Hand-over after the visit to a tool distributor who supplies garages and steel erectors.

Their fitters carry an impact wrench all day and a drill only sometimes. They want a keyless drill chuck that pushes onto the wrench, so that ordinary twist drills can be used without a second machine. It is tightened by hand, often in gloves, and there must be no key to lose.

- Shanks: 2 to 13 mm, straight.
- Wrench side: 1/2 inch male square to ISO 1174 (12.5 mm), 16 mm long. Some wrenches hold the tool with a 5 mm pin across the square, 8.3 mm from its shoulder, and a rubber ring round the outside.
- The same chuck must also go onto their bench drills, which have a 1/2-20 UNF spindle, 15 mm long and tapped M6 left-hand. A hex key may be used for that change.
- Grip: tightened with 8 N m by hand, it must hold a 13 mm shank against 8 N m.
- Reverse: it must not unscrew from its drive when the wrench is reversed at 8 N m to free a drill.
- Fully closed to fully open in no more than 18 turns.
- On the wrench: at most 110 mm long with nothing clamped, 50 mm across and 300 g.
- Runout: within 0.4 mm on a ground 10 mm pin, close to the chuck.
- Surroundings: steel chips, drilling dust and oil. Nobody will service it.

Volume is 100,000 a year. They will list it beside plain sockets, so our works cost has to stay under 9 euros.

# The design

**Grip from a bare hand**

The hard line in the brief is 8 N m in from the hand and 8 N m held on a 13 mm shank. Collets would hold well, but 2 to 13 mm needs a whole set of them, and a set gets lost like a key. I take three jaws sliding in converging bores, driven by a nut with a conical thread that meshes with teeth on their backs. Turning the nut moves all three together, and the bores wedge them onto the shank.

The angle of the bores is a trade. The brief's range is 5.5 mm of radial movement. At 10° that is 31 mm along the axis, or 21 turns at a pitch of 1.5 mm, against 18 allowed. At 20° the wedge is too blunt, as the sum below shows. I choose 15° and a pitch of 1.5 mm. I let the jaws run from 1.5 to 13.4 mm, which is 22.2 mm along the axis and 14.8 turns.

The thread works at a mean radius of about 12.8 mm, with a lead angle of 1° and 30° flanks. With friction of 0.12, 8 N m gives 8 / (0.0128 × 0.157) = 4.0 kN of thrust. Each jaw takes a third, and the wedge turns it into 1,330 / tan(15° + 6.8°) = 3.3 kN of grip. With friction of 0.15 at the shank, the three hold 3 × 3,300 × 0.15 × 0.0065 = 9.6 N m. At 20° the same sum gives 7.7 N m, which fails.

That sum leaves out friction behind the nut. A plain washer at a radius of 16.8 mm would eat as much torque as the thread does, halving the grip to about 4.8 N m. So the nut runs on balls: 28 of 2.5 mm, each carrying 4,000 / (28 × cos 20°) = 150 N. They run against a shoulder outside on the nut and one inside on a hardened thrust ring, so each race is open to one side for the grinding wheel.

**One nut, and how it gets in**

A nut split in two could sit in a groove of the body. But the thread flanks push outward with about 1,330 × tan 30° = 770 N at each jaw, so the halves would need a band, and the race would have two joints. I keep the nut whole. Its smallest bore is 23.9 mm, and the body's barrel is 23.5 mm, so it passes over from the nose and screws onto the jaws.

Something must then stop it moving forward when the chuck is opened. That is a turned retainer pressed onto the barrel up to a lip, leaving the nut 0.2 mm of float. With 23.45 JS7 on 23.5 js7 the fit is 0.029 to 0.071 mm tight. Opening ends when square shoulders on the jaws land flat on the nut, so nothing wedges. I estimate 530 N on the retainer there and 720 N of hold at the loosest fit with friction of 0.15, still to be tested.

The jaws are 6.95 mm round in 7 mm reamed bores, with a gripping face 17 mm long, parallel to the chuck's axis. Their teeth lie 0.85 mm under the plain back, so the back alone bears in the nose and the jaw can pass its bore. The teeth start a third of a pitch apart from jaw to jaw, to keep the tips level on one thread.

**Two machines, one chuck**

A square socket cut into the body would be shortest, but then the bench drill has nothing to screw into. So the body has a 1/2-20 UNF thread, and the square is a separate adapter with a matching stud. Forward drive tightens that thread. For reverse, an M6 left-hand screw goes in through the nose into the stud, and tightens when the stud tries to unscrew. Its head is also the floor for the drill, 27 mm behind the nose.

Putting this thread's hole, 23 mm deep, wholly behind the open jaws would add about 15 mm and take the chuck to 111 mm. I let the jaws' tails slide back beside it instead, into the hollow of the rear sleeve. Their corners reach a radius of 19.2 mm. With a little room and a 2 mm wall, that brings the sleeves to 43.5 mm across.

**Sleeves for gloves**

The front sleeve turns the nut through twelve keys; the rear one holds the body. Both have lengthwise flutes. In steel, the front sleeve's wall alone, about 10.5 cm³, would weigh 82 g instead of 14 g and break the 300 g limit. Turned aluminium might pass on mass, but flutes, keys and hub teeth would all be cut, and 9 euros decides against that. Both are moulded in PA6-GF30 in a straight pull.

The rear sleeve's hub sits on a serrated tail. Its 48 working teeth share 8 / 0.0096 = 830 N, or 17 N each, so torque goes by form and the press only takes up shake. Two barbs keep it on. The sleeves lap under their seam against chips.

**Making and assembling it**

At 100,000 a year the adapter is cold forged in 42CrMo4 with its square, then thread-rolled and toughened. The body is turned from C45 bar in two chuckings, with its serration hobbed and its jaw bores drilled and reamed in an indexing jig. I leave it unhardened for cost. Jaws and nut are 16MnCr5, case hardened and ground where they run. The retainer is turned from C45 tube, the thrust ring stamped from O1 strip, hardened and ground, and the ball cage moulded in acetal. Balls, M6 screw and DIN 7993 A22 snap ring are bought.

The balls are snapped into their cage and greased. The rear sleeve goes onto the tail, then the adapter and its screw. The jaws go in from the nose one at a time, each with those before it pushed back. Thrust ring, filled cage, nut, retainer, front sleeve and snap ring follow, all from the nose.

**Against the brief**

- Shanks 2 to 13 mm: met, 1.5 to 13.4 mm.
- Wrench square: met, 12.9 mm across flats and 19 mm deep, with a 5.5 mm cross hole at 8.3 mm and a groove for the ring.
- 1/2-20 UNF spindle: fit met, changeover still open; the thread runs to 17.5 mm deep, and the M6 screw reaches 8 mm into a 15 mm spindle. A hex key frees the screw, but how to hold the body while unscrewing an adapter tightened by blows has to be worked out.
- Holding 8 N m: 9.6 N m by sum; to be tested, as it hangs on friction.
- Gloves: no key is needed, but whether a gloved hand reaches 8 N m on flutes 0.45 mm deep needs a trial.
- Drilling with the impact wrench: missed, as hard blows can shake the jaws loose.
- Reverse at 8 N m: to be tested. The screw is not meant for the full reverse torque of a large wrench.
- Turns: met, 14.8.
- Length, width, mass: met, 96 mm, 43.5 mm and 265 g.
- Runout 0.4 mm: to be tested. The jaws are ground singly, not in the assembled chuck, which is cheaper but less true.
- Chips and dust: to be tested. The seam is lapped, not sealed.
- Oil, no service: PA6 and acetal stand oil; how long the first grease lasts among chips isn't shown, and calls for a life test.
- 9 euros: not costed. Moulded sleeves, the stamped ring and the unhardened body serve it.

One weak spot I don't accept: the thread locks itself, but hard blows can still shake the jaws loose, and a drill can then fall from the steelwork onto someone below. Before release the tightened nut still needs a ratchet lock to the body, tested under blows and paid for within the 9 euros. The model doesn't have this lock yet. Three things have to be worked out: where the pawl and its teeth go, as the front sleeve leaves less than 0.5 mm round the nut's rim; how a gloved hand frees the pawl to open the chuck, as the sleeve's keys turn the nut directly; and how fine the teeth must be, so that little grip is lost before one catches.

I accept one other: on a 13 mm shank the jaw tips lie 9.5 mm inside the nose. The rest stay open. On a 2 mm drill less than 4 mm of each jaw's back bears in the nose; find the pressure on its unhardened steel. I estimate over 800 MPa at the jaws' tooth roots, which are drawn sharp: they need a radius and a fatigue sum, then a test. Between the socket's corners and the ring groove 1.25 mm of wall is left; its strength under blows must be calculated, and the adapter thickened if it falls short. If the rear sleeve's hub comes out 0.1 mm large, its press is gone and the barbs alone keep it on, so the mould must be corrected to hold that size.

design.py (build123d, millimetres) builds the pieces and their assembly, and ends with product, the parts list, where each made piece names the folder of its shop programs. Its other words: bodies: what moves as one, the first standing still; joins: how the copies of a body hold; joints: a tree, each at 0 in the pose drawn; stops: copies that meet at the end of a range; couples: gears, screws, belts and cables; order: each copy with the way it comes from, and how far; show: about six seconds of the product at work; yearly: how many are made in a year; spec: the ratings, loads, sizes and flows of such a product; lead: screwed in along its way; aside: pushed off its place meanwhile; tolerances: datums, sizes and fits that matter, by piece.

FILE: design.py
"""Keyless drill chuck, 2 to 13 mm, on a 1/2 inch square drive adapter."""
import math

from build123d import *


# A name that ends in _Z is a place along the axis, from the body's tail face toward the nose.

# Adapter
ADAPTER_D, ADAPTER_L, RIM_CHAMFER = 22, 24, 1
TAPER_D, TAPER_L, TAPER_BLEND = 19, 2.5, 4
SQUARE, CORNERS_D, CORNER_R = 12.9, 17.2, 1.7  # ISO 1174 female square 12.5 (1/2 inch), with relieved corners
SQUARE_DEPTH = 19
MOUTH_D, MOUTH_END_D, MOUTH_DEPTH = 19, 12.7, 1.8
PIN_D, PIN_Z = 5.5, -15.7  # cross hole for the anvil's pin
GROOVE_R, GROOVE_D = 5, 19.7  # for the rubber ring that keeps that pin in
MOUNT_D, MOUNT_PITCH = 12.7, 1.27  # 1/2-20 UNF
STUD_L, STUD_NECK, STUD_CHAMFER = 15.5, 1.5, 1
STUD_BLANK_D = MOUNT_D - 0.65 * MOUNT_PITCH

# Retaining screw, M6 left-hand: it tightens when reverse drive tries to unscrew the chuck, and its head is the bit's floor
SCREW_D, SCREW_PITCH, SCREW_L, HEAD_D, HEAD_H, HEX_AF, HEX_DEPTH = 6, 1, 20, 10, 6, 5, 3.3  # ISO 4762 head
SCREW_Z, SCREW_HOLE, HEAD_HOLE, TAP_DEPTH, TAP_DRILL_DEPTH = 27, 6.6, 11, 11, 14

# Jaws, closed; their axes meet at the apex
JAWS, JAW_ANGLE, APEX_Z, TIP_Z = 3, 15, 71, 72
JAW_BORE, JAW_PLAY, JAW_L, JAW_CHAMFER = 7, 0.05, 41.5, 1.2  # length from the apex
CLOSED_D, OPEN_D, BEVEL_GAP = 1.5, 13.4, 0.01  # between the gripping faces
JAW_D = JAW_BORE - JAW_PLAY
SLOPE, COS = math.tan(math.radians(JAW_ANGLE)), math.cos(math.radians(JAW_ANGLE))
LIFT = (OPEN_D - CLOSED_D) / 2 / SLOPE  # travel along the chuck's axis

# Conical right-hand thread of nut and jaws; with a lead angle of 1 degree it locks itself
PITCH, FLANK, TOOTH_DEPTH, ROOT_FLAT = 1.5, 30, 0.95, 0.2  # the flat is at the nut's root
THREAD_PLAY, THREAD_HOLD = 0.15, 0.6  # radial play, depth in mesh
SUNK = 0.85  # the crests lie so far under the jaw's plain back, which alone bears in the body
RELIEF_W, RELIEF_DEPTH, FIRST_ROOT = 1, 2, 0.9  # behind jaw A's stop shoulder; the relief takes in the first root
SPREAD = math.tan(math.radians(FLANK))

# One-piece nut: it passes over the body's barrel, screws onto the jaws, and is kept there by the pressed-on retainer
NUT_Z, NUT_L, NUT_D, NUT_RIM_L, THREAD_L, THREAD_CHAMFER = 30, 8, 37.8, 2.5, 4.5, 0.6  # the rim centres the front sleeve
COLLAR_D, COLLAR_BORE, KEYS, SLOT_W, SLOT_DEPTH = 34.5, 29.6, 12, 2.5, 3.3  # slots for the front sleeve's keys
RETAINER_WALL, RETAINER_FIT, RETAINER_PLAY, RETAINER_PILOT_L, RETAINER_LIP = 1, 0.05, 0.2, 1.5, 1
NUT_FLOAT, JAW_GAP, EDGE = 0.2, 0.25, 0.2
NUT_FACE_Z = NUT_Z + THREAD_L
STOP_Z = NUT_FACE_Z + LIFT  # the opening ends when the jaws' square shoulders land on the nut's face

# Thrust bearing: the balls snap into the cage, and run between a shoulder outside on the nut and one inside on the slip-fitted ring
BALLS, BALL_D, BALL_CIRCLE, TRACK_R, TRACK_DEPTH, CONTACT_ANGLE = 28, 2.5, 33.6, 1.4, 0.4, 20  # from the axis
CAGE_BORE, CAGE_D, CAGE_T, CAGE_PLAY = 29.4, 37.8, 1.4, 0.3
POCKET_D, POCKET_MOUTH_D, POCKET_LIP = 2.7, 2.3, 0.4
RING_BORE, RING_D, RING_T, RING_PLAY = 30.4, 36.4, 1.3, 0.2  # thickness under the balls
TRACK_SHIFT = (TRACK_R - BALL_D / 2) * math.sin(math.radians(CONTACT_ANGLE))  # of each track's centre off the ball circle
RACE_GAP = 2 * TRACK_R - 2 * TRACK_SHIFT / math.tan(math.radians(CONTACT_ANGLE))
BALL_Z, RING_Z = NUT_Z - RACE_GAP / 2, NUT_Z - RACE_GAP - RING_T

# Body
TAIL_D, TAIL_L = 18.4, 1.2
SERRATIONS, MODULE = 64, 0.3
SERRATION_END_Z, LAND_D, LAND_L = 7, 20, 1  # serration and land carry the two ends of the rear sleeve's hub
CATCH_D, CATCH_Z = 19, 14.1  # groove between land and shoulder for the rear sleeve's barbs
SHOULDER_D, SHOULDER_Z, WAIST_D, WAIST_Z, FLANGE_D = 22, 15.3, 18, 22, 35
SEAT_L, PILOT_END_Z, BARREL_D, BARREL_END_Z = 1.4, 29.2, 23.5, 46.5
NECK_D, NECK_Z, NECK_END_Z = 21.5, 37, 42.5  # trims the feather edges where the jaw bores break out of the barrel
NOSE_D, NOSE_Z, NOSE_CHAMFER = 22, 60, 0.5
BIT_BORE, BIT_FLOOR_Z = 13.4, SCREW_Z + HEAD_H
MOUNT_DEPTH, MOUNT_DRILL, MOUNT_DRILL_DEPTH = 17.5, 11.5, 23
MOUNT_MOUTH_D, MOUNT_MOUTH_L = 13, 2  # clears the stud's plain neck
CLIP_WIRE, CLIP_GAP, CLIP_GROOVE_R, CLIP_Z = 2, 4, 1.1, 57.5  # wire snap ring DIN 7993 A22
SERRATION_D = MODULE * (SERRATIONS + 2)

# Sleeves
SLEEVE_D, SEAM_Z, SEAM_GAP, DRAFT = 43.5, 23.8, 0.4, 1
BOSS_D, BOSS_TOP_D, BOSS_Z, BACK_Z, BACK_CHAMFER = 28, 27.4, 2, 3.3, 0.7
DOME_Z, DOME_R, FRONT_Z, FRONT_FILLET = 41, 26, 58.8, 0.8
FLUTES, FLUTE_WIDTHS, FLUTE_DEPTH, FLUTE_SLOPE, FLUTE_FLARE = 24, (2.7, 0.7), 0.45, 1.5, 30
REAR_BAND, FRONT_BAND = 3.5, 4.3  # plain beside the seam
WALL, SKIRT_WALL, REAR_WALL, ROOF_WALL, INNER_FILLET = 2.55, 2.3, 2, 2, 1  # the skirt clears the ball cage
HUB_D, HUB_FIT, HUB_PLAY = 24, 0.015, 0.1  # the fit on each flank only takes up the shake; the play is on the land
HUB_ROOT_R, HUB_ROOT_GAP, HUB_DRAFT = 0.2, 0.06, 0.6  # the round floors of the hub's grooves clear the steel's crests
ARM_W, SLIT_W, SLIT_Z = 3.4, 2, 5.4  # two snap arms, slit out of the hub and clear of its weld line
BARB_D, BARB_L, BARB_LEAD, CHANNEL_R = 19.3, 1, 30, 0.5  # their barbs catch in front of the land, and are moulded through channels
LIP_D, LIP_L, LIP_PLAY = 40.8, 2, 0.35  # the sleeves lap under the seam to keep chips out
NOSE_PLAY, SLEEVE_FLOAT, RECESS_D = 0.25, 0.3, 26.2
KEY_W, KEY_IN, KEY_LEAD, KEY_DRAFT = 2.2, 15.1, 0.4, 0.6
RECESS_Z = CLIP_Z - CLIP_WIRE / 2 - SLEEVE_FLOAT
LEAN, HUB_LEAN = math.tan(math.radians(DRAFT)), math.tan(math.radians(HUB_DRAFT))

ROLL, ADAPTER_TURN, REAR_TURN = 220, 5, -360 / SERRATIONS

CHUCK = Pos(0, 0, SLEEVE_D / 2) * Rot(0, 90, 0) * Rot(0, 0, ROLL)
JAW_PLACES = [Rot(0, 0, 360 * k / JAWS) * Pos(0, 0, APEX_Z) * Rot(0, -JAW_ANGLE, 0) for k in range(JAWS)]
UP, DOWN = (Align.CENTER, Align.CENTER, Align.MIN), (Align.CENTER, Align.CENTER, Align.MAX)


def jaw_back(z):
    """Radius of the cone that the jaws' plain backs lie on."""
    return (APEX_Z - z) * SLOPE + JAW_D / 2 / COS


def jaw_root(z):
    """Radius of the cone that the roots of the jaws' teeth lie on."""
    return jaw_back(z) - SUNK - TOOTH_DEPTH


def nut_crest(z):
    """Radius of the nut's conical bore."""
    return jaw_back(z) - SUNK - THREAD_HOLD


TOOTH_ARC_R = jaw_root(NUT_FACE_Z)  # the teeth curve like the nut's smallest turn
LEAD_ANGLE = math.degrees(math.atan(PITCH / (2 * math.pi * nut_crest(NUT_Z))))


def drill_point(d):
    """Height of a 140 degree drill's point."""
    return d / 2 * math.tan(math.radians(20))


def square():
    """Section of the drive square."""
    with BuildSketch() as section:
        RectangleRounded(SQUARE, SQUARE, CORNER_R)
        with PolarLocations(CORNERS_D / 2 - CORNER_R, 4, start_angle=45):
            Circle(CORNER_R)
    return section.sketch


def make_adapter():
    r, mouth = ADAPTER_D / 2, -ADAPTER_L
    core, tapped, drilled = (SCREW_D - SCREW_PITCH) / 2, STUD_L - TAP_DEPTH, STUD_L - TAP_DRILL_DEPTH
    with BuildPart() as adapter:
        with BuildSketch(Plane.XZ) as section:
            Polygon((0, mouth), (r - RIM_CHAMFER, mouth), (r, mouth + RIM_CHAMFER), (r, -TAPER_L), (TAPER_D / 2, 0),
                    (STUD_BLANK_D / 2, 0), (STUD_BLANK_D / 2, STUD_NECK), (MOUNT_D / 2, STUD_NECK),
                    (MOUNT_D / 2, STUD_L - STUD_CHAMFER), (MOUNT_D / 2 - STUD_CHAMFER, STUD_L), (SCREW_D / 2, STUD_L),
                    (SCREW_D / 2, tapped), (core, tapped), (core, drilled), (0, drilled - drill_point(2 * core)))
            fillet(section.vertices().filter_by_position(Axis.Y, -TAPER_L, -TAPER_L), TAPER_BLEND)
            with Locations((GROOVE_D / 2 + GROOVE_R, PIN_Z)):
                Circle(GROOVE_R, mode=Mode.SUBTRACT)
        revolve(axis=Axis.Z)
        extrude(Pos(0, 0, mouth) * square(), SQUARE_DEPTH, mode=Mode.SUBTRACT)
        with Locations((0, 0, mouth)):
            Cone(MOUTH_D / 2, MOUTH_END_D / 2, MOUTH_DEPTH, align=UP, mode=Mode.SUBTRACT)
        with Locations((0, 0, PIN_Z)):
            Cylinder(PIN_D / 2, ADAPTER_D, rotation=(0, 90, 0), mode=Mode.SUBTRACT)
    return adapter.part


def make_screw():
    """Its head stands on z = 0."""
    with BuildPart() as screw:
        Cylinder(HEAD_D / 2, HEAD_H, align=UP)
        Cylinder(SCREW_D / 2, SCREW_L, align=DOWN)
        ends = screw.edges().filter_by(GeomType.CIRCLE).sort_by(Axis.Z)
        chamfer([ends[0], ends[-1]], SCREW_PITCH / 2)
        with BuildSketch(Plane.XY.offset(HEAD_H)):
            RegularPolygon(HEX_AF / 2, 6, major_radius=False)
        extrude(amount=-HEX_DEPTH, mode=Mode.SUBTRACT)
    return screw.part


def serration():
    """Section of the body's serrated tail."""
    tip, root, step = SERRATION_D / 2, SERRATION_D / 2 - 2.25 * MODULE, 360 / SERRATIONS
    tooth = [(root, -3 / 8), (tip, -1 / 8), (tip, 1 / 8), (root, 3 / 8)]
    return [Vector(r, 0).rotate(Axis.Z, (k + part) * step) for k in range(SERRATIONS) for r, part in tooth]


def body_rear():
    """Outline (r, z) from the tail face to the flange, whose back is square to the jaw bores."""
    tail, crest, waist, land, shoulder, flange = (d / 2 for d in (TAIL_D, SERRATION_D, WAIST_D, LAND_D, SHOULDER_D, FLANGE_D))
    return [(tail, 0), (tail, TAIL_L), (crest, TAIL_L + crest - tail), (crest, SERRATION_END_Z), (waist, SERRATION_END_Z + 1),
            (waist, CATCH_Z - 2 * LAND_L), (land, CATCH_Z - LAND_L), (land, SHOULDER_Z), (shoulder, SHOULDER_Z),
            (shoulder, SHOULDER_Z + 0.5), (waist, SHOULDER_Z + 0.5 + shoulder - waist), (waist, WAIST_Z), (flange, WAIST_Z + (flange - waist) * SLOPE), (flange, RING_Z)]


def body_front():
    """Outline from the flange to the nose face: ring seat, cage pilot, barrel and nose."""
    seat, pilot, barrel, neck, nose = (d / 2 for d in (RING_BORE - RING_PLAY, CAGE_BORE - CAGE_PLAY, BARREL_D, NECK_D, NOSE_D))
    return [(seat, RING_Z), (seat, RING_Z + SEAT_L), (pilot, RING_Z + SEAT_L), (pilot, PILOT_END_Z), (barrel, PILOT_END_Z),
            (barrel, NECK_Z), (neck, NECK_Z + barrel - neck), (neck, NECK_END_Z - barrel + neck), (barrel, NECK_END_Z),
            (barrel, BARREL_END_Z - 2 * EDGE), (barrel - EDGE, BARREL_END_Z), (nose, BARREL_END_Z),
            (nose, NOSE_Z - NOSE_CHAMFER), (nose - NOSE_CHAMFER, NOSE_Z)]


def body_bores():
    """Outline back along the axis: bit bore, screw seat, web and mounting thread."""
    bit, head, passage, core, mount, mouth = (d / 2 for d in (BIT_BORE, HEAD_HOLE, SCREW_HOLE, MOUNT_DRILL, MOUNT_D, MOUNT_MOUTH_D))
    return [(bit, NOSE_Z), (bit, BIT_FLOOR_Z), (head, BIT_FLOOR_Z - drill_point(BIT_BORE - HEAD_HOLE)), (head, SCREW_Z), (passage, SCREW_Z),
            (passage, MOUNT_DRILL_DEPTH + drill_point(MOUNT_DRILL - SCREW_HOLE)), (core, MOUNT_DRILL_DEPTH), (core, MOUNT_DEPTH),
            (mount, MOUNT_DEPTH), (mount, MOUNT_MOUTH_L), (mouth, MOUNT_MOUTH_L), (mouth, 0)]


def make_body():
    with BuildPart() as body:
        with BuildSketch(Plane.XZ):
            Polygon(*body_rear(), *body_front(), *body_bores())
            with Locations((NOSE_D / 2 - CLIP_WIRE / 2 + CLIP_GROOVE_R, CLIP_Z)):
                Circle(CLIP_GROOVE_R, mode=Mode.SUBTRACT)
            with Locations((CATCH_D / 2, CATCH_Z)):
                Rectangle(SHOULDER_D - CATCH_D, SHOULDER_Z - CATCH_Z, align=Align.MIN, mode=Mode.SUBTRACT)
        revolve(axis=Axis.Z)
        with BuildSketch():
            Circle(SHOULDER_D / 2)
            Polygon(*serration(), mode=Mode.SUBTRACT)
        extrude(amount=SERRATION_END_Z + TAIL_L, mode=Mode.SUBTRACT)
        with Locations(*JAW_PLACES):
            Cylinder(JAW_BORE / 2, APEX_Z - WAIST_Z + JAW_BORE, align=DOWN, mode=Mode.SUBTRACT)
    return body.part


def stagger(k):
    """How far the teeth of jaw k lie behind those of jaw A. Its relief is so much wider, so that its front tooth is whole."""
    return PITCH * (-k % JAWS) / JAWS


def tooth_roots(k):
    """Roots (r, z) of the grooves of jaw k, from the front. Each jaw's lie a third of a pitch further on."""
    front = STOP_Z - FIRST_ROOT - stagger(k)
    return [(jaw_root(z), z) for z in (front - PITCH * n for n in range(int((front - APEX_Z + JAW_L) / PITCH)))]


def jaw_cuts():
    """Places on a jaw of the relief's corner at the stop shoulder, and of the front end of the flat for the teeth."""
    chuck, middle = JAW_PLACES[0].inverse(), STOP_Z - RELIEF_W / 2
    return chuck * Pos(jaw_back(STOP_Z) - RELIEF_DEPTH, 0, STOP_Z), Pos((chuck * Pos(jaw_back(middle) - SUNK, 0, middle)).position)


def make_jaw(k):
    """Lies along z with the apex at the origin; its teeth face +x."""
    chuck, high, arc = JAW_PLACES[0].inverse(), 1.5 * TOOTH_DEPTH, 40
    with BuildPart() as groove:
        with BuildSketch(Plane.XZ.rotated((0, 0, -arc / 2))):
            Polygon((TOOTH_ARC_R, 0), (TOOTH_ARC_R + high, -high * SPREAD), (TOOTH_ARC_R + high, high * SPREAD))
        revolve(axis=Axis.Z, revolution_arc=arc)
    with BuildPart() as jaw:
        with Locations((0, 0, -JAW_L)):
            Cylinder(JAW_D / 2, JAW_L + TIP_Z - APEX_Z, align=UP)
        chamfer(jaw.edges().sort_by(Axis.Z)[0], JAW_CHAMFER)
        with BuildSketch(Plane(chuck).offset(TIP_Z)):  # the gripping face between two bevels
            half = [(r, (r - BEVEL_GAP) * math.tan(math.pi / JAWS)) for r in (CLOSED_D / 2, SLEEVE_D / 2)]
            Polygon(*half, *[(r, -y) for r, y in reversed(half)])
        extrude(amount=-TIP_Z, mode=Mode.INTERSECT)
        for place, length in zip(jaw_cuts(), (RELIEF_W + stagger(k), JAW_L)):
            with Locations(place):
                Box(JAW_BORE, JAW_BORE, length, align=(Align.MIN, Align.CENTER, Align.MAX), mode=Mode.SUBTRACT)
        with Locations(*[chuck * Pos(r - TOOTH_ARC_R, 0, z) * Rot(LEAD_ANGLE, 0, 0) for r, z in tooth_roots(k)]):
            add(groove.part, mode=Mode.SUBTRACT)
    return jaw.part


def nut_root():
    """Root (r, z) of the nut's groove on +x, where it starts behind the race. It lies over a tooth of jaw A."""
    z = tooth_roots(0)[-1][1] - 2 * PITCH
    tooth = PITCH / 2 * (1 - SLOPE * SPREAD)  # from a jaw's root on to the middle of its next tooth
    return jaw_root(z) + (tooth - ROOT_FLAT / 2) / SPREAD + THREAD_PLAY, z + tooth - NUT_Z


def track(way, share=1.0):
    """Point (r, z) of a ball track, so far up its arc from the flat of the race; way is 1 on the nut and -1 on the ring."""
    angle = share * math.acos(1 - TRACK_DEPTH / TRACK_R)
    return BALL_CIRCLE / 2 + way * (TRACK_R * math.sin(angle) - TRACK_SHIFT), -way * TRACK_R * (1 - math.cos(angle))


def nut_outlines():
    """Outside and bore (r, z), from the race to the front."""
    rim, collar, mouth = NUT_D / 2, COLLAR_D / 2, nut_crest(NUT_Z) + TOOTH_DEPTH
    return ([(rim - EDGE, -TRACK_DEPTH), (rim, EDGE - TRACK_DEPTH), (rim, NUT_RIM_L), (collar, NUT_RIM_L + rim - collar), (collar, NUT_L)],
            [(mouth, 0), (nut_crest(NUT_Z + THREAD_CHAMFER), THREAD_CHAMFER), (nut_crest(NUT_FACE_Z), THREAD_L),
             (COLLAR_BORE / 2, THREAD_L), (COLLAR_BORE / 2, NUT_L)])


def make_nut():
    """Lies with the flat of its race on z = 0."""
    (outside, bore), (r, z) = nut_outlines(), nut_root()
    with BuildPart() as nut:
        with BuildSketch(Plane.XZ.rotated((0, 0, 180 / KEYS))):
            with BuildLine():
                Polyline(track(1), *outside, *reversed(bore), track(1, 0))
                ThreePointArc(track(1, 0), track(1, 0.5), track(1))
            make_face()
        revolve(axis=Axis.Z)
        with BuildSketch(Plane.XY.offset(NUT_L)):
            with PolarLocations(NUT_D / 2, KEYS):
                Rectangle(NUT_D / 2, SLOT_W)
        extrude(amount=-SLOT_DEPTH, mode=Mode.SUBTRACT)
        while z < THREAD_L + PITCH / 2:
            with BuildLine() as turn:
                Helix(PITCH / COS, PITCH, r, center=(0, 0, z), cone_angle=-JAW_ANGLE)
            with BuildSketch(Plane.XZ):
                Polygon(*[(r - depth, z + side * (ROOT_FLAT / 2 + depth * SPREAD))
                          for depth, side in ((0, -1), (0, 1), (1.25 * TOOTH_DEPTH, 1), (0.9 * TOOTH_DEPTH, -1))])
            sweep(path=turn.line, is_frenet=True, mode=Mode.SUBTRACT)
            r, z = r - PITCH * SLOPE, z + PITCH
    return nut.part


def retainer_outlines():
    """Outside and bore (r, z), from the face that the nut runs against. The bore flares over the jaws, and its lip seats on the barrel's end."""
    face, pilot, seat = NUT_FACE_Z + NUT_FLOAT, (COLLAR_BORE - RETAINER_PLAY) / 2, (BARREL_D - RETAINER_FIT) / 2
    flare, lip, step = jaw_back(face) + JAW_GAP, (NOSE_D + RETAINER_PLAY) / 2, BARREL_END_Z - face
    knee, end = (flare - seat) / SLOPE, step + RETAINER_LIP
    return ([(pilot - EDGE, 0), (pilot, EDGE), (pilot, RETAINER_PILOT_L), (seat + RETAINER_WALL, knee), (seat + RETAINER_WALL, end)],
            [(flare, 0), (seat, knee), (seat, step), (lip, step), (lip, end)])


def make_retainer():
    outside, bore = retainer_outlines()
    with BuildPart() as retainer:
        with BuildSketch(Plane.XZ):
            Polygon(*outside, *reversed(bore))
        revolve(axis=Axis.Z)
    return retainer.part


def make_thrust_ring():
    """Lies with the flat of its race on z = 0."""
    bore, rim = RING_BORE / 2, RING_D / 2
    with BuildPart() as ring:
        with BuildSketch(Plane.XZ):
            with BuildLine():
                Polyline(track(-1), (bore, TRACK_DEPTH), (bore, -RING_T), (rim, -RING_T), (rim, 0), track(-1, 0))
                ThreePointArc(track(-1, 0), track(-1, 0.5), track(-1))
            make_face()
        revolve(axis=Axis.Z)
    return ring.part


def make_cage():
    """Each pocket has a lip at one face outside the ball circle and at the other inside it, so that it leaves the mould straight."""
    wall, mouth, face = POCKET_D / 2, POCKET_MOUTH_D / 2, CAGE_T / 2
    with BuildPart() as pocket:
        with BuildSketch(Plane.XZ):
            Polygon((0, -face), (mouth, -face), (wall, POCKET_LIP - face), (wall, face), (0, face))
        revolve(axis=Axis.Z)
    with BuildPart() as cage:
        for outside, bore, turn in ((CAGE_D, BALL_CIRCLE, 0), (BALL_CIRCLE, CAGE_BORE, 180)):
            with BuildPart() as half:
                Cylinder(outside / 2, CAGE_T)
                Hole(bore / 2)
                with PolarLocations(BALL_CIRCLE / 2, BALLS):
                    add(pocket.part, rotation=(turn, 0, 0), mode=Mode.SUBTRACT)
    return cage.part


def make_ball():
    with BuildPart() as ball:
        Sphere(BALL_D / 2)
    return ball.part


def make_snap_ring():
    gap = math.degrees(2 * math.asin(CLIP_GAP / NOSE_D))
    with BuildPart() as ring:
        Torus(NOSE_D / 2, CLIP_WIRE / 2, major_angle=360 - gap, rotation=(0, 0, gap / 2))
    return ring.part


def sleeve_r(z):
    """Outer radius of the sleeves, drafted away from the seam."""
    return SLEEVE_D / 2 - abs(z - SEAM_Z) * LEAN


def dome(z, inset=0.0):
    """Point (r, z) on the front sleeve's dome, or on a face so far inside it."""
    centre_r, centre_z = sleeve_r(DOME_Z) - DOME_R, DOME_Z - DOME_R * LEAN
    return centre_r + math.sqrt((DOME_R - inset) ** 2 - (z - centre_z) ** 2), z


def flutes(z, way):
    """Wide and narrow flutes in turn, with round ends at z; they run out toward the nose (way 1) or the tail (-1)."""
    sin, cos = math.sin(math.radians(FLUTE_SLOPE)), math.cos(math.radians(FLUTE_SLOPE))
    floor = Plane((sleeve_r(z) - FLUTE_DEPTH, 0, z), x_dir=(-sin, 0, way * cos), z_dir=(cos, 0, way * sin))
    cuts = []
    for k, width in enumerate(FLUTE_WIDTHS):
        with BuildPart() as flute:
            with BuildSketch(floor):
                SlotOverall(DOME_R, width, align=(Align.MIN, Align.CENTER))
            extrude(amount=2 * FLUTE_DEPTH, taper=-FLUTE_FLARE)
        cuts += [Rot(0, 0, (n + k / 2) * 360 / FLUTES) * flute.part for n in range(FLUTES)]
    return cuts

def barb_channel():
    """Room for the blade of the mould that reaches through the hub to the backs of both barbs."""
    depth = SHOULDER_Z - BARB_L - BOSS_Z
    with BuildPart() as channel:
        with BuildSketch(Plane.XY.offset(BOSS_Z + depth)) as section:
            Circle((LAND_D + HUB_PLAY) / 2)
            Rectangle(ARM_W + 2 * SLIT_W, HUB_D, mode=Mode.INTERSECT)
            fillet(section.vertices(), CHANNEL_R)
        extrude(amount=-depth, taper=-HUB_DRAFT)
    return channel.part

def make_rear_sleeve():
    rim, floor, lap = SEAM_Z - SEAM_GAP / 2, BACK_Z + REAR_WALL, LIP_D / 2 + LIP_PLAY
    step, bore, barb = rim - LIP_L, (LAND_D + HUB_PLAY) / 2 + (SHOULDER_Z - CATCH_Z) * HUB_LEAN, BARB_D / 2
    with BuildPart() as barbs:
        with Locations((0, 0, SHOULDER_Z)):
            Box(ARM_W + SLIT_W, SHOULDER_D, BARB_L, align=DOWN)
            Cylinder((bore + SHOULDER_D / 2) / 2, BARB_L, align=DOWN, mode=Mode.INTERSECT)
            CounterSinkHole(barb, bore, counter_sink_angle=2 * BARB_LEAD)
    with BuildPart() as slit:
        with BuildSketch(Plane.XZ):
            with Locations((0, SLIT_Z + SLIT_W / 2)):
                Circle(SLIT_W / 2)
                Trapezoid(SLIT_W, SHOULDER_Z, 90 + HUB_DRAFT, align=(Align.CENTER, Align.MIN))
        extrude(amount=BOSS_D / 2, both=True)
    with BuildPart() as sleeve:
        with BuildSketch(Plane.XZ) as section:
            Polygon((0, BOSS_Z), (BOSS_TOP_D / 2, BOSS_Z), (BOSS_D / 2, BACK_Z), (sleeve_r(BACK_Z) - BACK_CHAMFER, BACK_Z),
                    (sleeve_r(BACK_Z + BACK_CHAMFER), BACK_Z + BACK_CHAMFER), (sleeve_r(rim), rim), (lap + LIP_L * LEAN, rim), (lap, step),
                    (sleeve_r(step) - REAR_WALL, step), (sleeve_r(floor) - REAR_WALL, floor), (HUB_D / 2, floor),
                    (SHOULDER_D / 2, SHOULDER_Z), (bore, SHOULDER_Z), (bore - (SHOULDER_Z - SERRATION_END_Z) * HUB_LEAN, SERRATION_END_Z), (0, SERRATION_END_Z))
            fillet(section.vertices().filter_by_position(Axis.Y, floor, floor), INNER_FILLET)
        revolve(axis=Axis.Z)
        with BuildSketch():
            Polygon(*serration())
            offset(amount=-HUB_FIT, kind=Kind.INTERSECTION)
            Circle(SERRATION_D / 2 - 2 * MODULE)  # the tips clear the steel's roots
            with PolarLocations(SERRATION_D / 2 + HUB_ROOT_GAP - HUB_ROOT_R, SERRATIONS):
                Circle(HUB_ROOT_R)
        extrude(amount=SHOULDER_Z, mode=Mode.SUBTRACT)
        add(barb_channel(), mode=Mode.SUBTRACT)
        add(barbs.part)
        with GridLocations(ARM_W + SLIT_W, 0, 2, 1):
            add(slit.part, mode=Mode.SUBTRACT)
        add(flutes(SEAM_Z - REAR_BAND, -1), mode=Mode.SUBTRACT)
    return sleeve.part


def make_front_sleeve():
    rim, foot, roof, bore = SEAM_Z + SEAM_GAP / 2, NUT_Z + NUT_L - SLOT_DEPTH, RECESS_Z - ROOF_WALL, (NOSE_D + NOSE_PLAY) / 2
    lip, skirt, knee, top = rim - LIP_L, NUT_Z - TRACK_DEPTH, dome(DOME_Z + 2, WALL), dome(roof + 0.5, WALL / 2)
    with BuildPart() as key:  # a rib of the wall, whose end stands in a slot of the nut
        with BuildSketch(Plane.XZ):
            Polygon((KEY_IN, foot), (sleeve_r(foot) - WALL / 2, foot), dome(knee[1] + 2, WALL / 2), top, (KEY_IN - (top[1] - foot) * LEAN, top[1]))
        extrude(amount=KEY_W / 2, both=True)
        draft(key.faces().filter_by(Axis.Y), Plane.XY.offset(foot).reverse(), KEY_DRAFT)
        chamfer(key.edges().group_by(Axis.Z)[0].filter_by(Axis.X), KEY_LEAD)
    with BuildPart() as sleeve:
        with BuildSketch(Plane.XZ) as section:
            with BuildLine():
                Polyline(dome(FRONT_Z), (RECESS_D / 2 + CLIP_WIRE * LEAN, FRONT_Z), (RECESS_D / 2, RECESS_Z), (bore, RECESS_Z), (bore, roof), dome(roof, WALL))
                RadiusArc(dome(roof, WALL), knee, DOME_R - WALL)
                Polyline(knee, (sleeve_r(NUT_Z) - WALL, NUT_Z), (sleeve_r(skirt) - SKIRT_WALL, skirt), (sleeve_r(lip) - SKIRT_WALL, lip),
                         (LIP_D / 2 - LIP_L * LEAN, lip), (LIP_D / 2, rim), (sleeve_r(rim), rim), dome(DOME_Z))
                RadiusArc(dome(DOME_Z), dome(FRONT_Z), -DOME_R)
            make_face()
            fillet(section.vertices().group_by(Axis.Y)[-1].sort_by(Axis.X)[-1], FRONT_FILLET)
            fillet(section.vertices().sort_by_distance(dome(roof, WALL))[0], INNER_FILLET)
        revolve(axis=Axis.Z)
        with PolarLocations(0, KEYS):
            add(key.part)
        add(flutes(SEAM_Z + FRONT_BAND, 1), mode=Mode.SUBTRACT)
    return sleeve.part


if __name__ == "__main__":
    ball = make_ball()
    assembly = Compound(children=[
        CHUCK * make_body(),  # Body-1
        CHUCK * Rot(0, 0, ADAPTER_TURN) * make_adapter(),  # Adapter-1
        CHUCK * Rot(0, 0, REAR_TURN) * make_rear_sleeve(),  # Rear sleeve-1
        CHUCK * make_front_sleeve(),  # Front sleeve-1
        CHUCK * JAW_PLACES[0] * make_jaw(0),  # Jaw A-1
        CHUCK * JAW_PLACES[1] * make_jaw(1),  # Jaw B-1
        CHUCK * JAW_PLACES[2] * make_jaw(2),  # Jaw C-1
        CHUCK * Pos(0, 0, NUT_Z) * make_nut(),  # Nut-1
        CHUCK * Pos(0, 0, NUT_FACE_Z + NUT_FLOAT) * make_retainer(),  # Nut retainer-1
        CHUCK * Pos(0, 0, RING_Z + RING_T) * make_thrust_ring(),  # Thrust ring-1
        CHUCK * Pos(0, 0, BALL_Z) * make_cage(),  # Ball cage-1
        *[CHUCK * Pos(0, 0, BALL_Z) * place * ball for place in PolarLocations(BALL_CIRCLE / 2, BALLS)],  # Ball
        CHUCK * Pos(0, 0, CLIP_Z) * make_snap_ring(),  # Snap ring-1
        CHUCK * Pos(0, 0, SCREW_Z) * make_screw(),  # Retaining screw-1
    ])


def way(place, x, y, z):
    """A direction of a placed piece, in the product's frame."""
    return list((CHUCK * place * Pos(x, y, z)).position - (CHUCK * place).position)


FORWARD, BACKWARD, CENTRE = [1, 0, 0], [-1, 0, 0], list(CHUCK.position)
STROKE, OPEN_ANGLE = LIFT / COS, 360 * LIFT / PITCH
RETAINER_SEAT_Z = (NECK_END_Z + BARREL_END_Z) / 2
JAW_NAMES = dict(zip("ABC", JAW_PLACES))
BALL_NAMES = [f"Ball-{n + 1}" for n in range(BALLS)]
MOUNT, SCREW = {"d": MOUNT_D, "pitch": MOUNT_PITCH}, {"d": SCREW_D, "pitch": SCREW_PITCH}

product = {
    "name": "Keyless drill chuck with square drive adapter",
    "yearly": 100000,
    "pieces": {
        "Body": {"folder": "body", "material": "steel C45", "finish": "steel",
                 "threads": [{"male": False, **MOUNT, "from": [0, 0, MOUNT_MOUTH_L], "to": [0, 0, MOUNT_DEPTH]}]},
        "Adapter": {"folder": "adapter", "material": "alloy steel 42CrMo4", "finish": "grey phosphated steel",
                    "threads": [{"male": True, **MOUNT, "from": [0, 0, STUD_NECK], "to": [0, 0, STUD_L]},
                                {"male": False, **SCREW, "from": [0, 0, STUD_L], "to": [0, 0, STUD_L - TAP_DEPTH]}]},
        "Rear sleeve": {"folder": "rear_sleeve", "material": "PA6-GF30", "finish": "#383838 plastic"},
        "Front sleeve": {"folder": "front_sleeve", "material": "PA6-GF30", "finish": "#383838 plastic"},
        **{f"Jaw {j}": {"folder": f"jaw_{j.lower()}", "material": "case-hardening steel 16MnCr5", "finish": "steel"} for j in JAW_NAMES},
        "Nut": {"folder": "nut", "material": "case-hardening steel 16MnCr5", "finish": "steel"},
        "Nut retainer": {"folder": "nut_retainer", "material": "steel C45", "finish": "steel"},
        "Thrust ring": {"folder": "thrust_ring", "material": "tool steel O1", "finish": "steel"},
        "Ball cage": {"folder": "ball_cage", "material": "acetal (POM)", "finish": "white plastic"},
        "Ball": {"bought": f"BALL {BALL_D}"},
        "Snap ring": {"bought": "round wire snap ring DIN 7993 A22, on a shaft 22, wire 2", "material": "spring steel",
                      "finish": "steel, oiled", "grams": 1.6},
        "Retaining screw": {"bought": f"chuck retaining screw M{SCREW_D} x {SCREW_L} left-hand, socket cap, class 10.9", "material": "bolt steel 23MnB4",
                            "finish": "blackened steel", "grams": 6.5, "threads": [{"male": True, **SCREW, "from": [0, 0, 0], "to": [0, 0, -SCREW_L]}]},
    },
    "bodies": {
        "body": ["Body-1", "Adapter-1", "Retaining screw-1", "Rear sleeve-1", "Thrust ring-1", "Nut retainer-1", "Snap ring-1"],
        "sleeve": ["Front sleeve-1", "Nut-1"],
        "cage": ["Ball cage-1", *BALL_NAMES],  # each ball also spins in its pocket
        **{f"jaw {j}": [f"Jaw {j}-1"] for j in JAW_NAMES},
    },
    "joins": [
        ["Rear sleeve-1", "Body-1", "press"],  # on serrations, which carry the torque by their flanks
        ["Rear sleeve-1", "Body-1", "snap"],  # two barbs keep it on
        ["Nut retainer-1", "Body-1", "press"],
        ["Snap ring-1", "Body-1", "snap"],
        *[[ball, "Ball cage-1", "snap"] for ball in BALL_NAMES],
    ],
    "joints": [
        {"name": "sleeve", "type": "hinge", "on": "body", "moves": "sleeve", "at": CENTRE, "axis": FORWARD, "range": [0, OPEN_ANGLE]},
        {"name": "cage", "type": "hinge", "on": "body", "moves": "cage", "at": CENTRE, "axis": FORWARD},
        *[{"name": f"jaw {j}", "type": "slide", "on": "body", "moves": f"jaw {j}", "at": list((CHUCK * place * Pos(0, 0, -JAW_L / 2)).position),
           "axis": way(place, 0, 0, -1), "range": [0, STROKE]} for j, place in JAW_NAMES.items()],
    ],
    "couples": [{"follows": f"jaw {j}", "drive": "sleeve", "ratio": STROKE / OPEN_ANGLE, "between": [f"Jaw {j}-1", "Nut-1"]} for j in JAW_NAMES],
    "stops": [
        {"joint": "jaw A", "at": 0, "between": ["Jaw A-1", "Jaw B-1"]},
        *[{"joint": f"jaw {j}", "at": STROKE, "between": [f"Jaw {j}-1", "Nut-1"]} for j in JAW_NAMES],
    ],
    "order": [
        {"group": "bearing", "steps": [{"put": ["Ball cage-1"]}, {"put": BALL_NAMES, "from": FORWARD, "travel": 5}]},
        {"put": ["Body-1"]},
        {"put": ["Rear sleeve-1"], "from": BACKWARD, "travel": 30},
        {"put": ["Adapter-1"], "from": BACKWARD, "travel": 20},  # turns as it goes in
        {"put": ["Retaining screw-1"], "from": FORWARD, "travel": 60},
        # Each jaw goes in from the nose, while those before it are slid back
        *[{"put": [f"Jaw {j}-1"], "from": way(JAW_NAMES[j], 0, 0, 1), "travel": 45,
           "aside": {f"Jaw {i}-1": way(JAW_NAMES[i], 0, 0, -STROKE) for i in JAW_NAMES if i < j}} for j in JAW_NAMES],
        {"put": ["Thrust ring-1"], "from": FORWARD, "travel": 50},
        {"put": ["@bearing"], "from": FORWARD, "travel": 50},  # balls and teeth go in greased
        {"put": ["Nut-1"], "from": FORWARD, "travel": 45, "lead": PITCH, "at": CENTRE},
        {"put": ["Nut retainer-1"], "from": FORWARD, "travel": 40},
        {"put": ["Front sleeve-1"], "from": FORWARD, "travel": 55},
        {"put": ["Snap ring-1"], "from": FORWARD, "travel": 20},
    ],
    # The press fit alone holds the nut retainer against the opening stop: both seats are finish turned to IT7, evenly about their sizes
    "tolerances": {
        "Body": {"features": [{"at": [-BARREL_D / 2, 0, RETAINER_SEAT_Z], "size": "js7"}]},
        "Nut retainer": {"features": [{"at": [(BARREL_D - RETAINER_FIT) / 2, 0, RETAINER_SEAT_Z - NUT_FACE_Z - NUT_FLOAT], "size": "JS7"}]},
    },
    "spec": {
        "size": [ADAPTER_L + TIP_Z, SLEEVE_D, SLEEVE_D], "grams": 265,
        "mates": [["Body-1", "1/2-20"], ["Adapter-1", "1/2-20"]],
        "work": [{"drive": "sleeve", "by": "hand", "out": "jaw A", "travel": STROKE, "newtons": 1100}],
        "loads": [{"joint": "sleeve", "newton_metres": 8}],
    },
    "show": [{"move": {"sleeve": angle, "cage": angle / 2}, "seconds": 3.5} for angle in (OPEN_ANGLE, 0)],
}
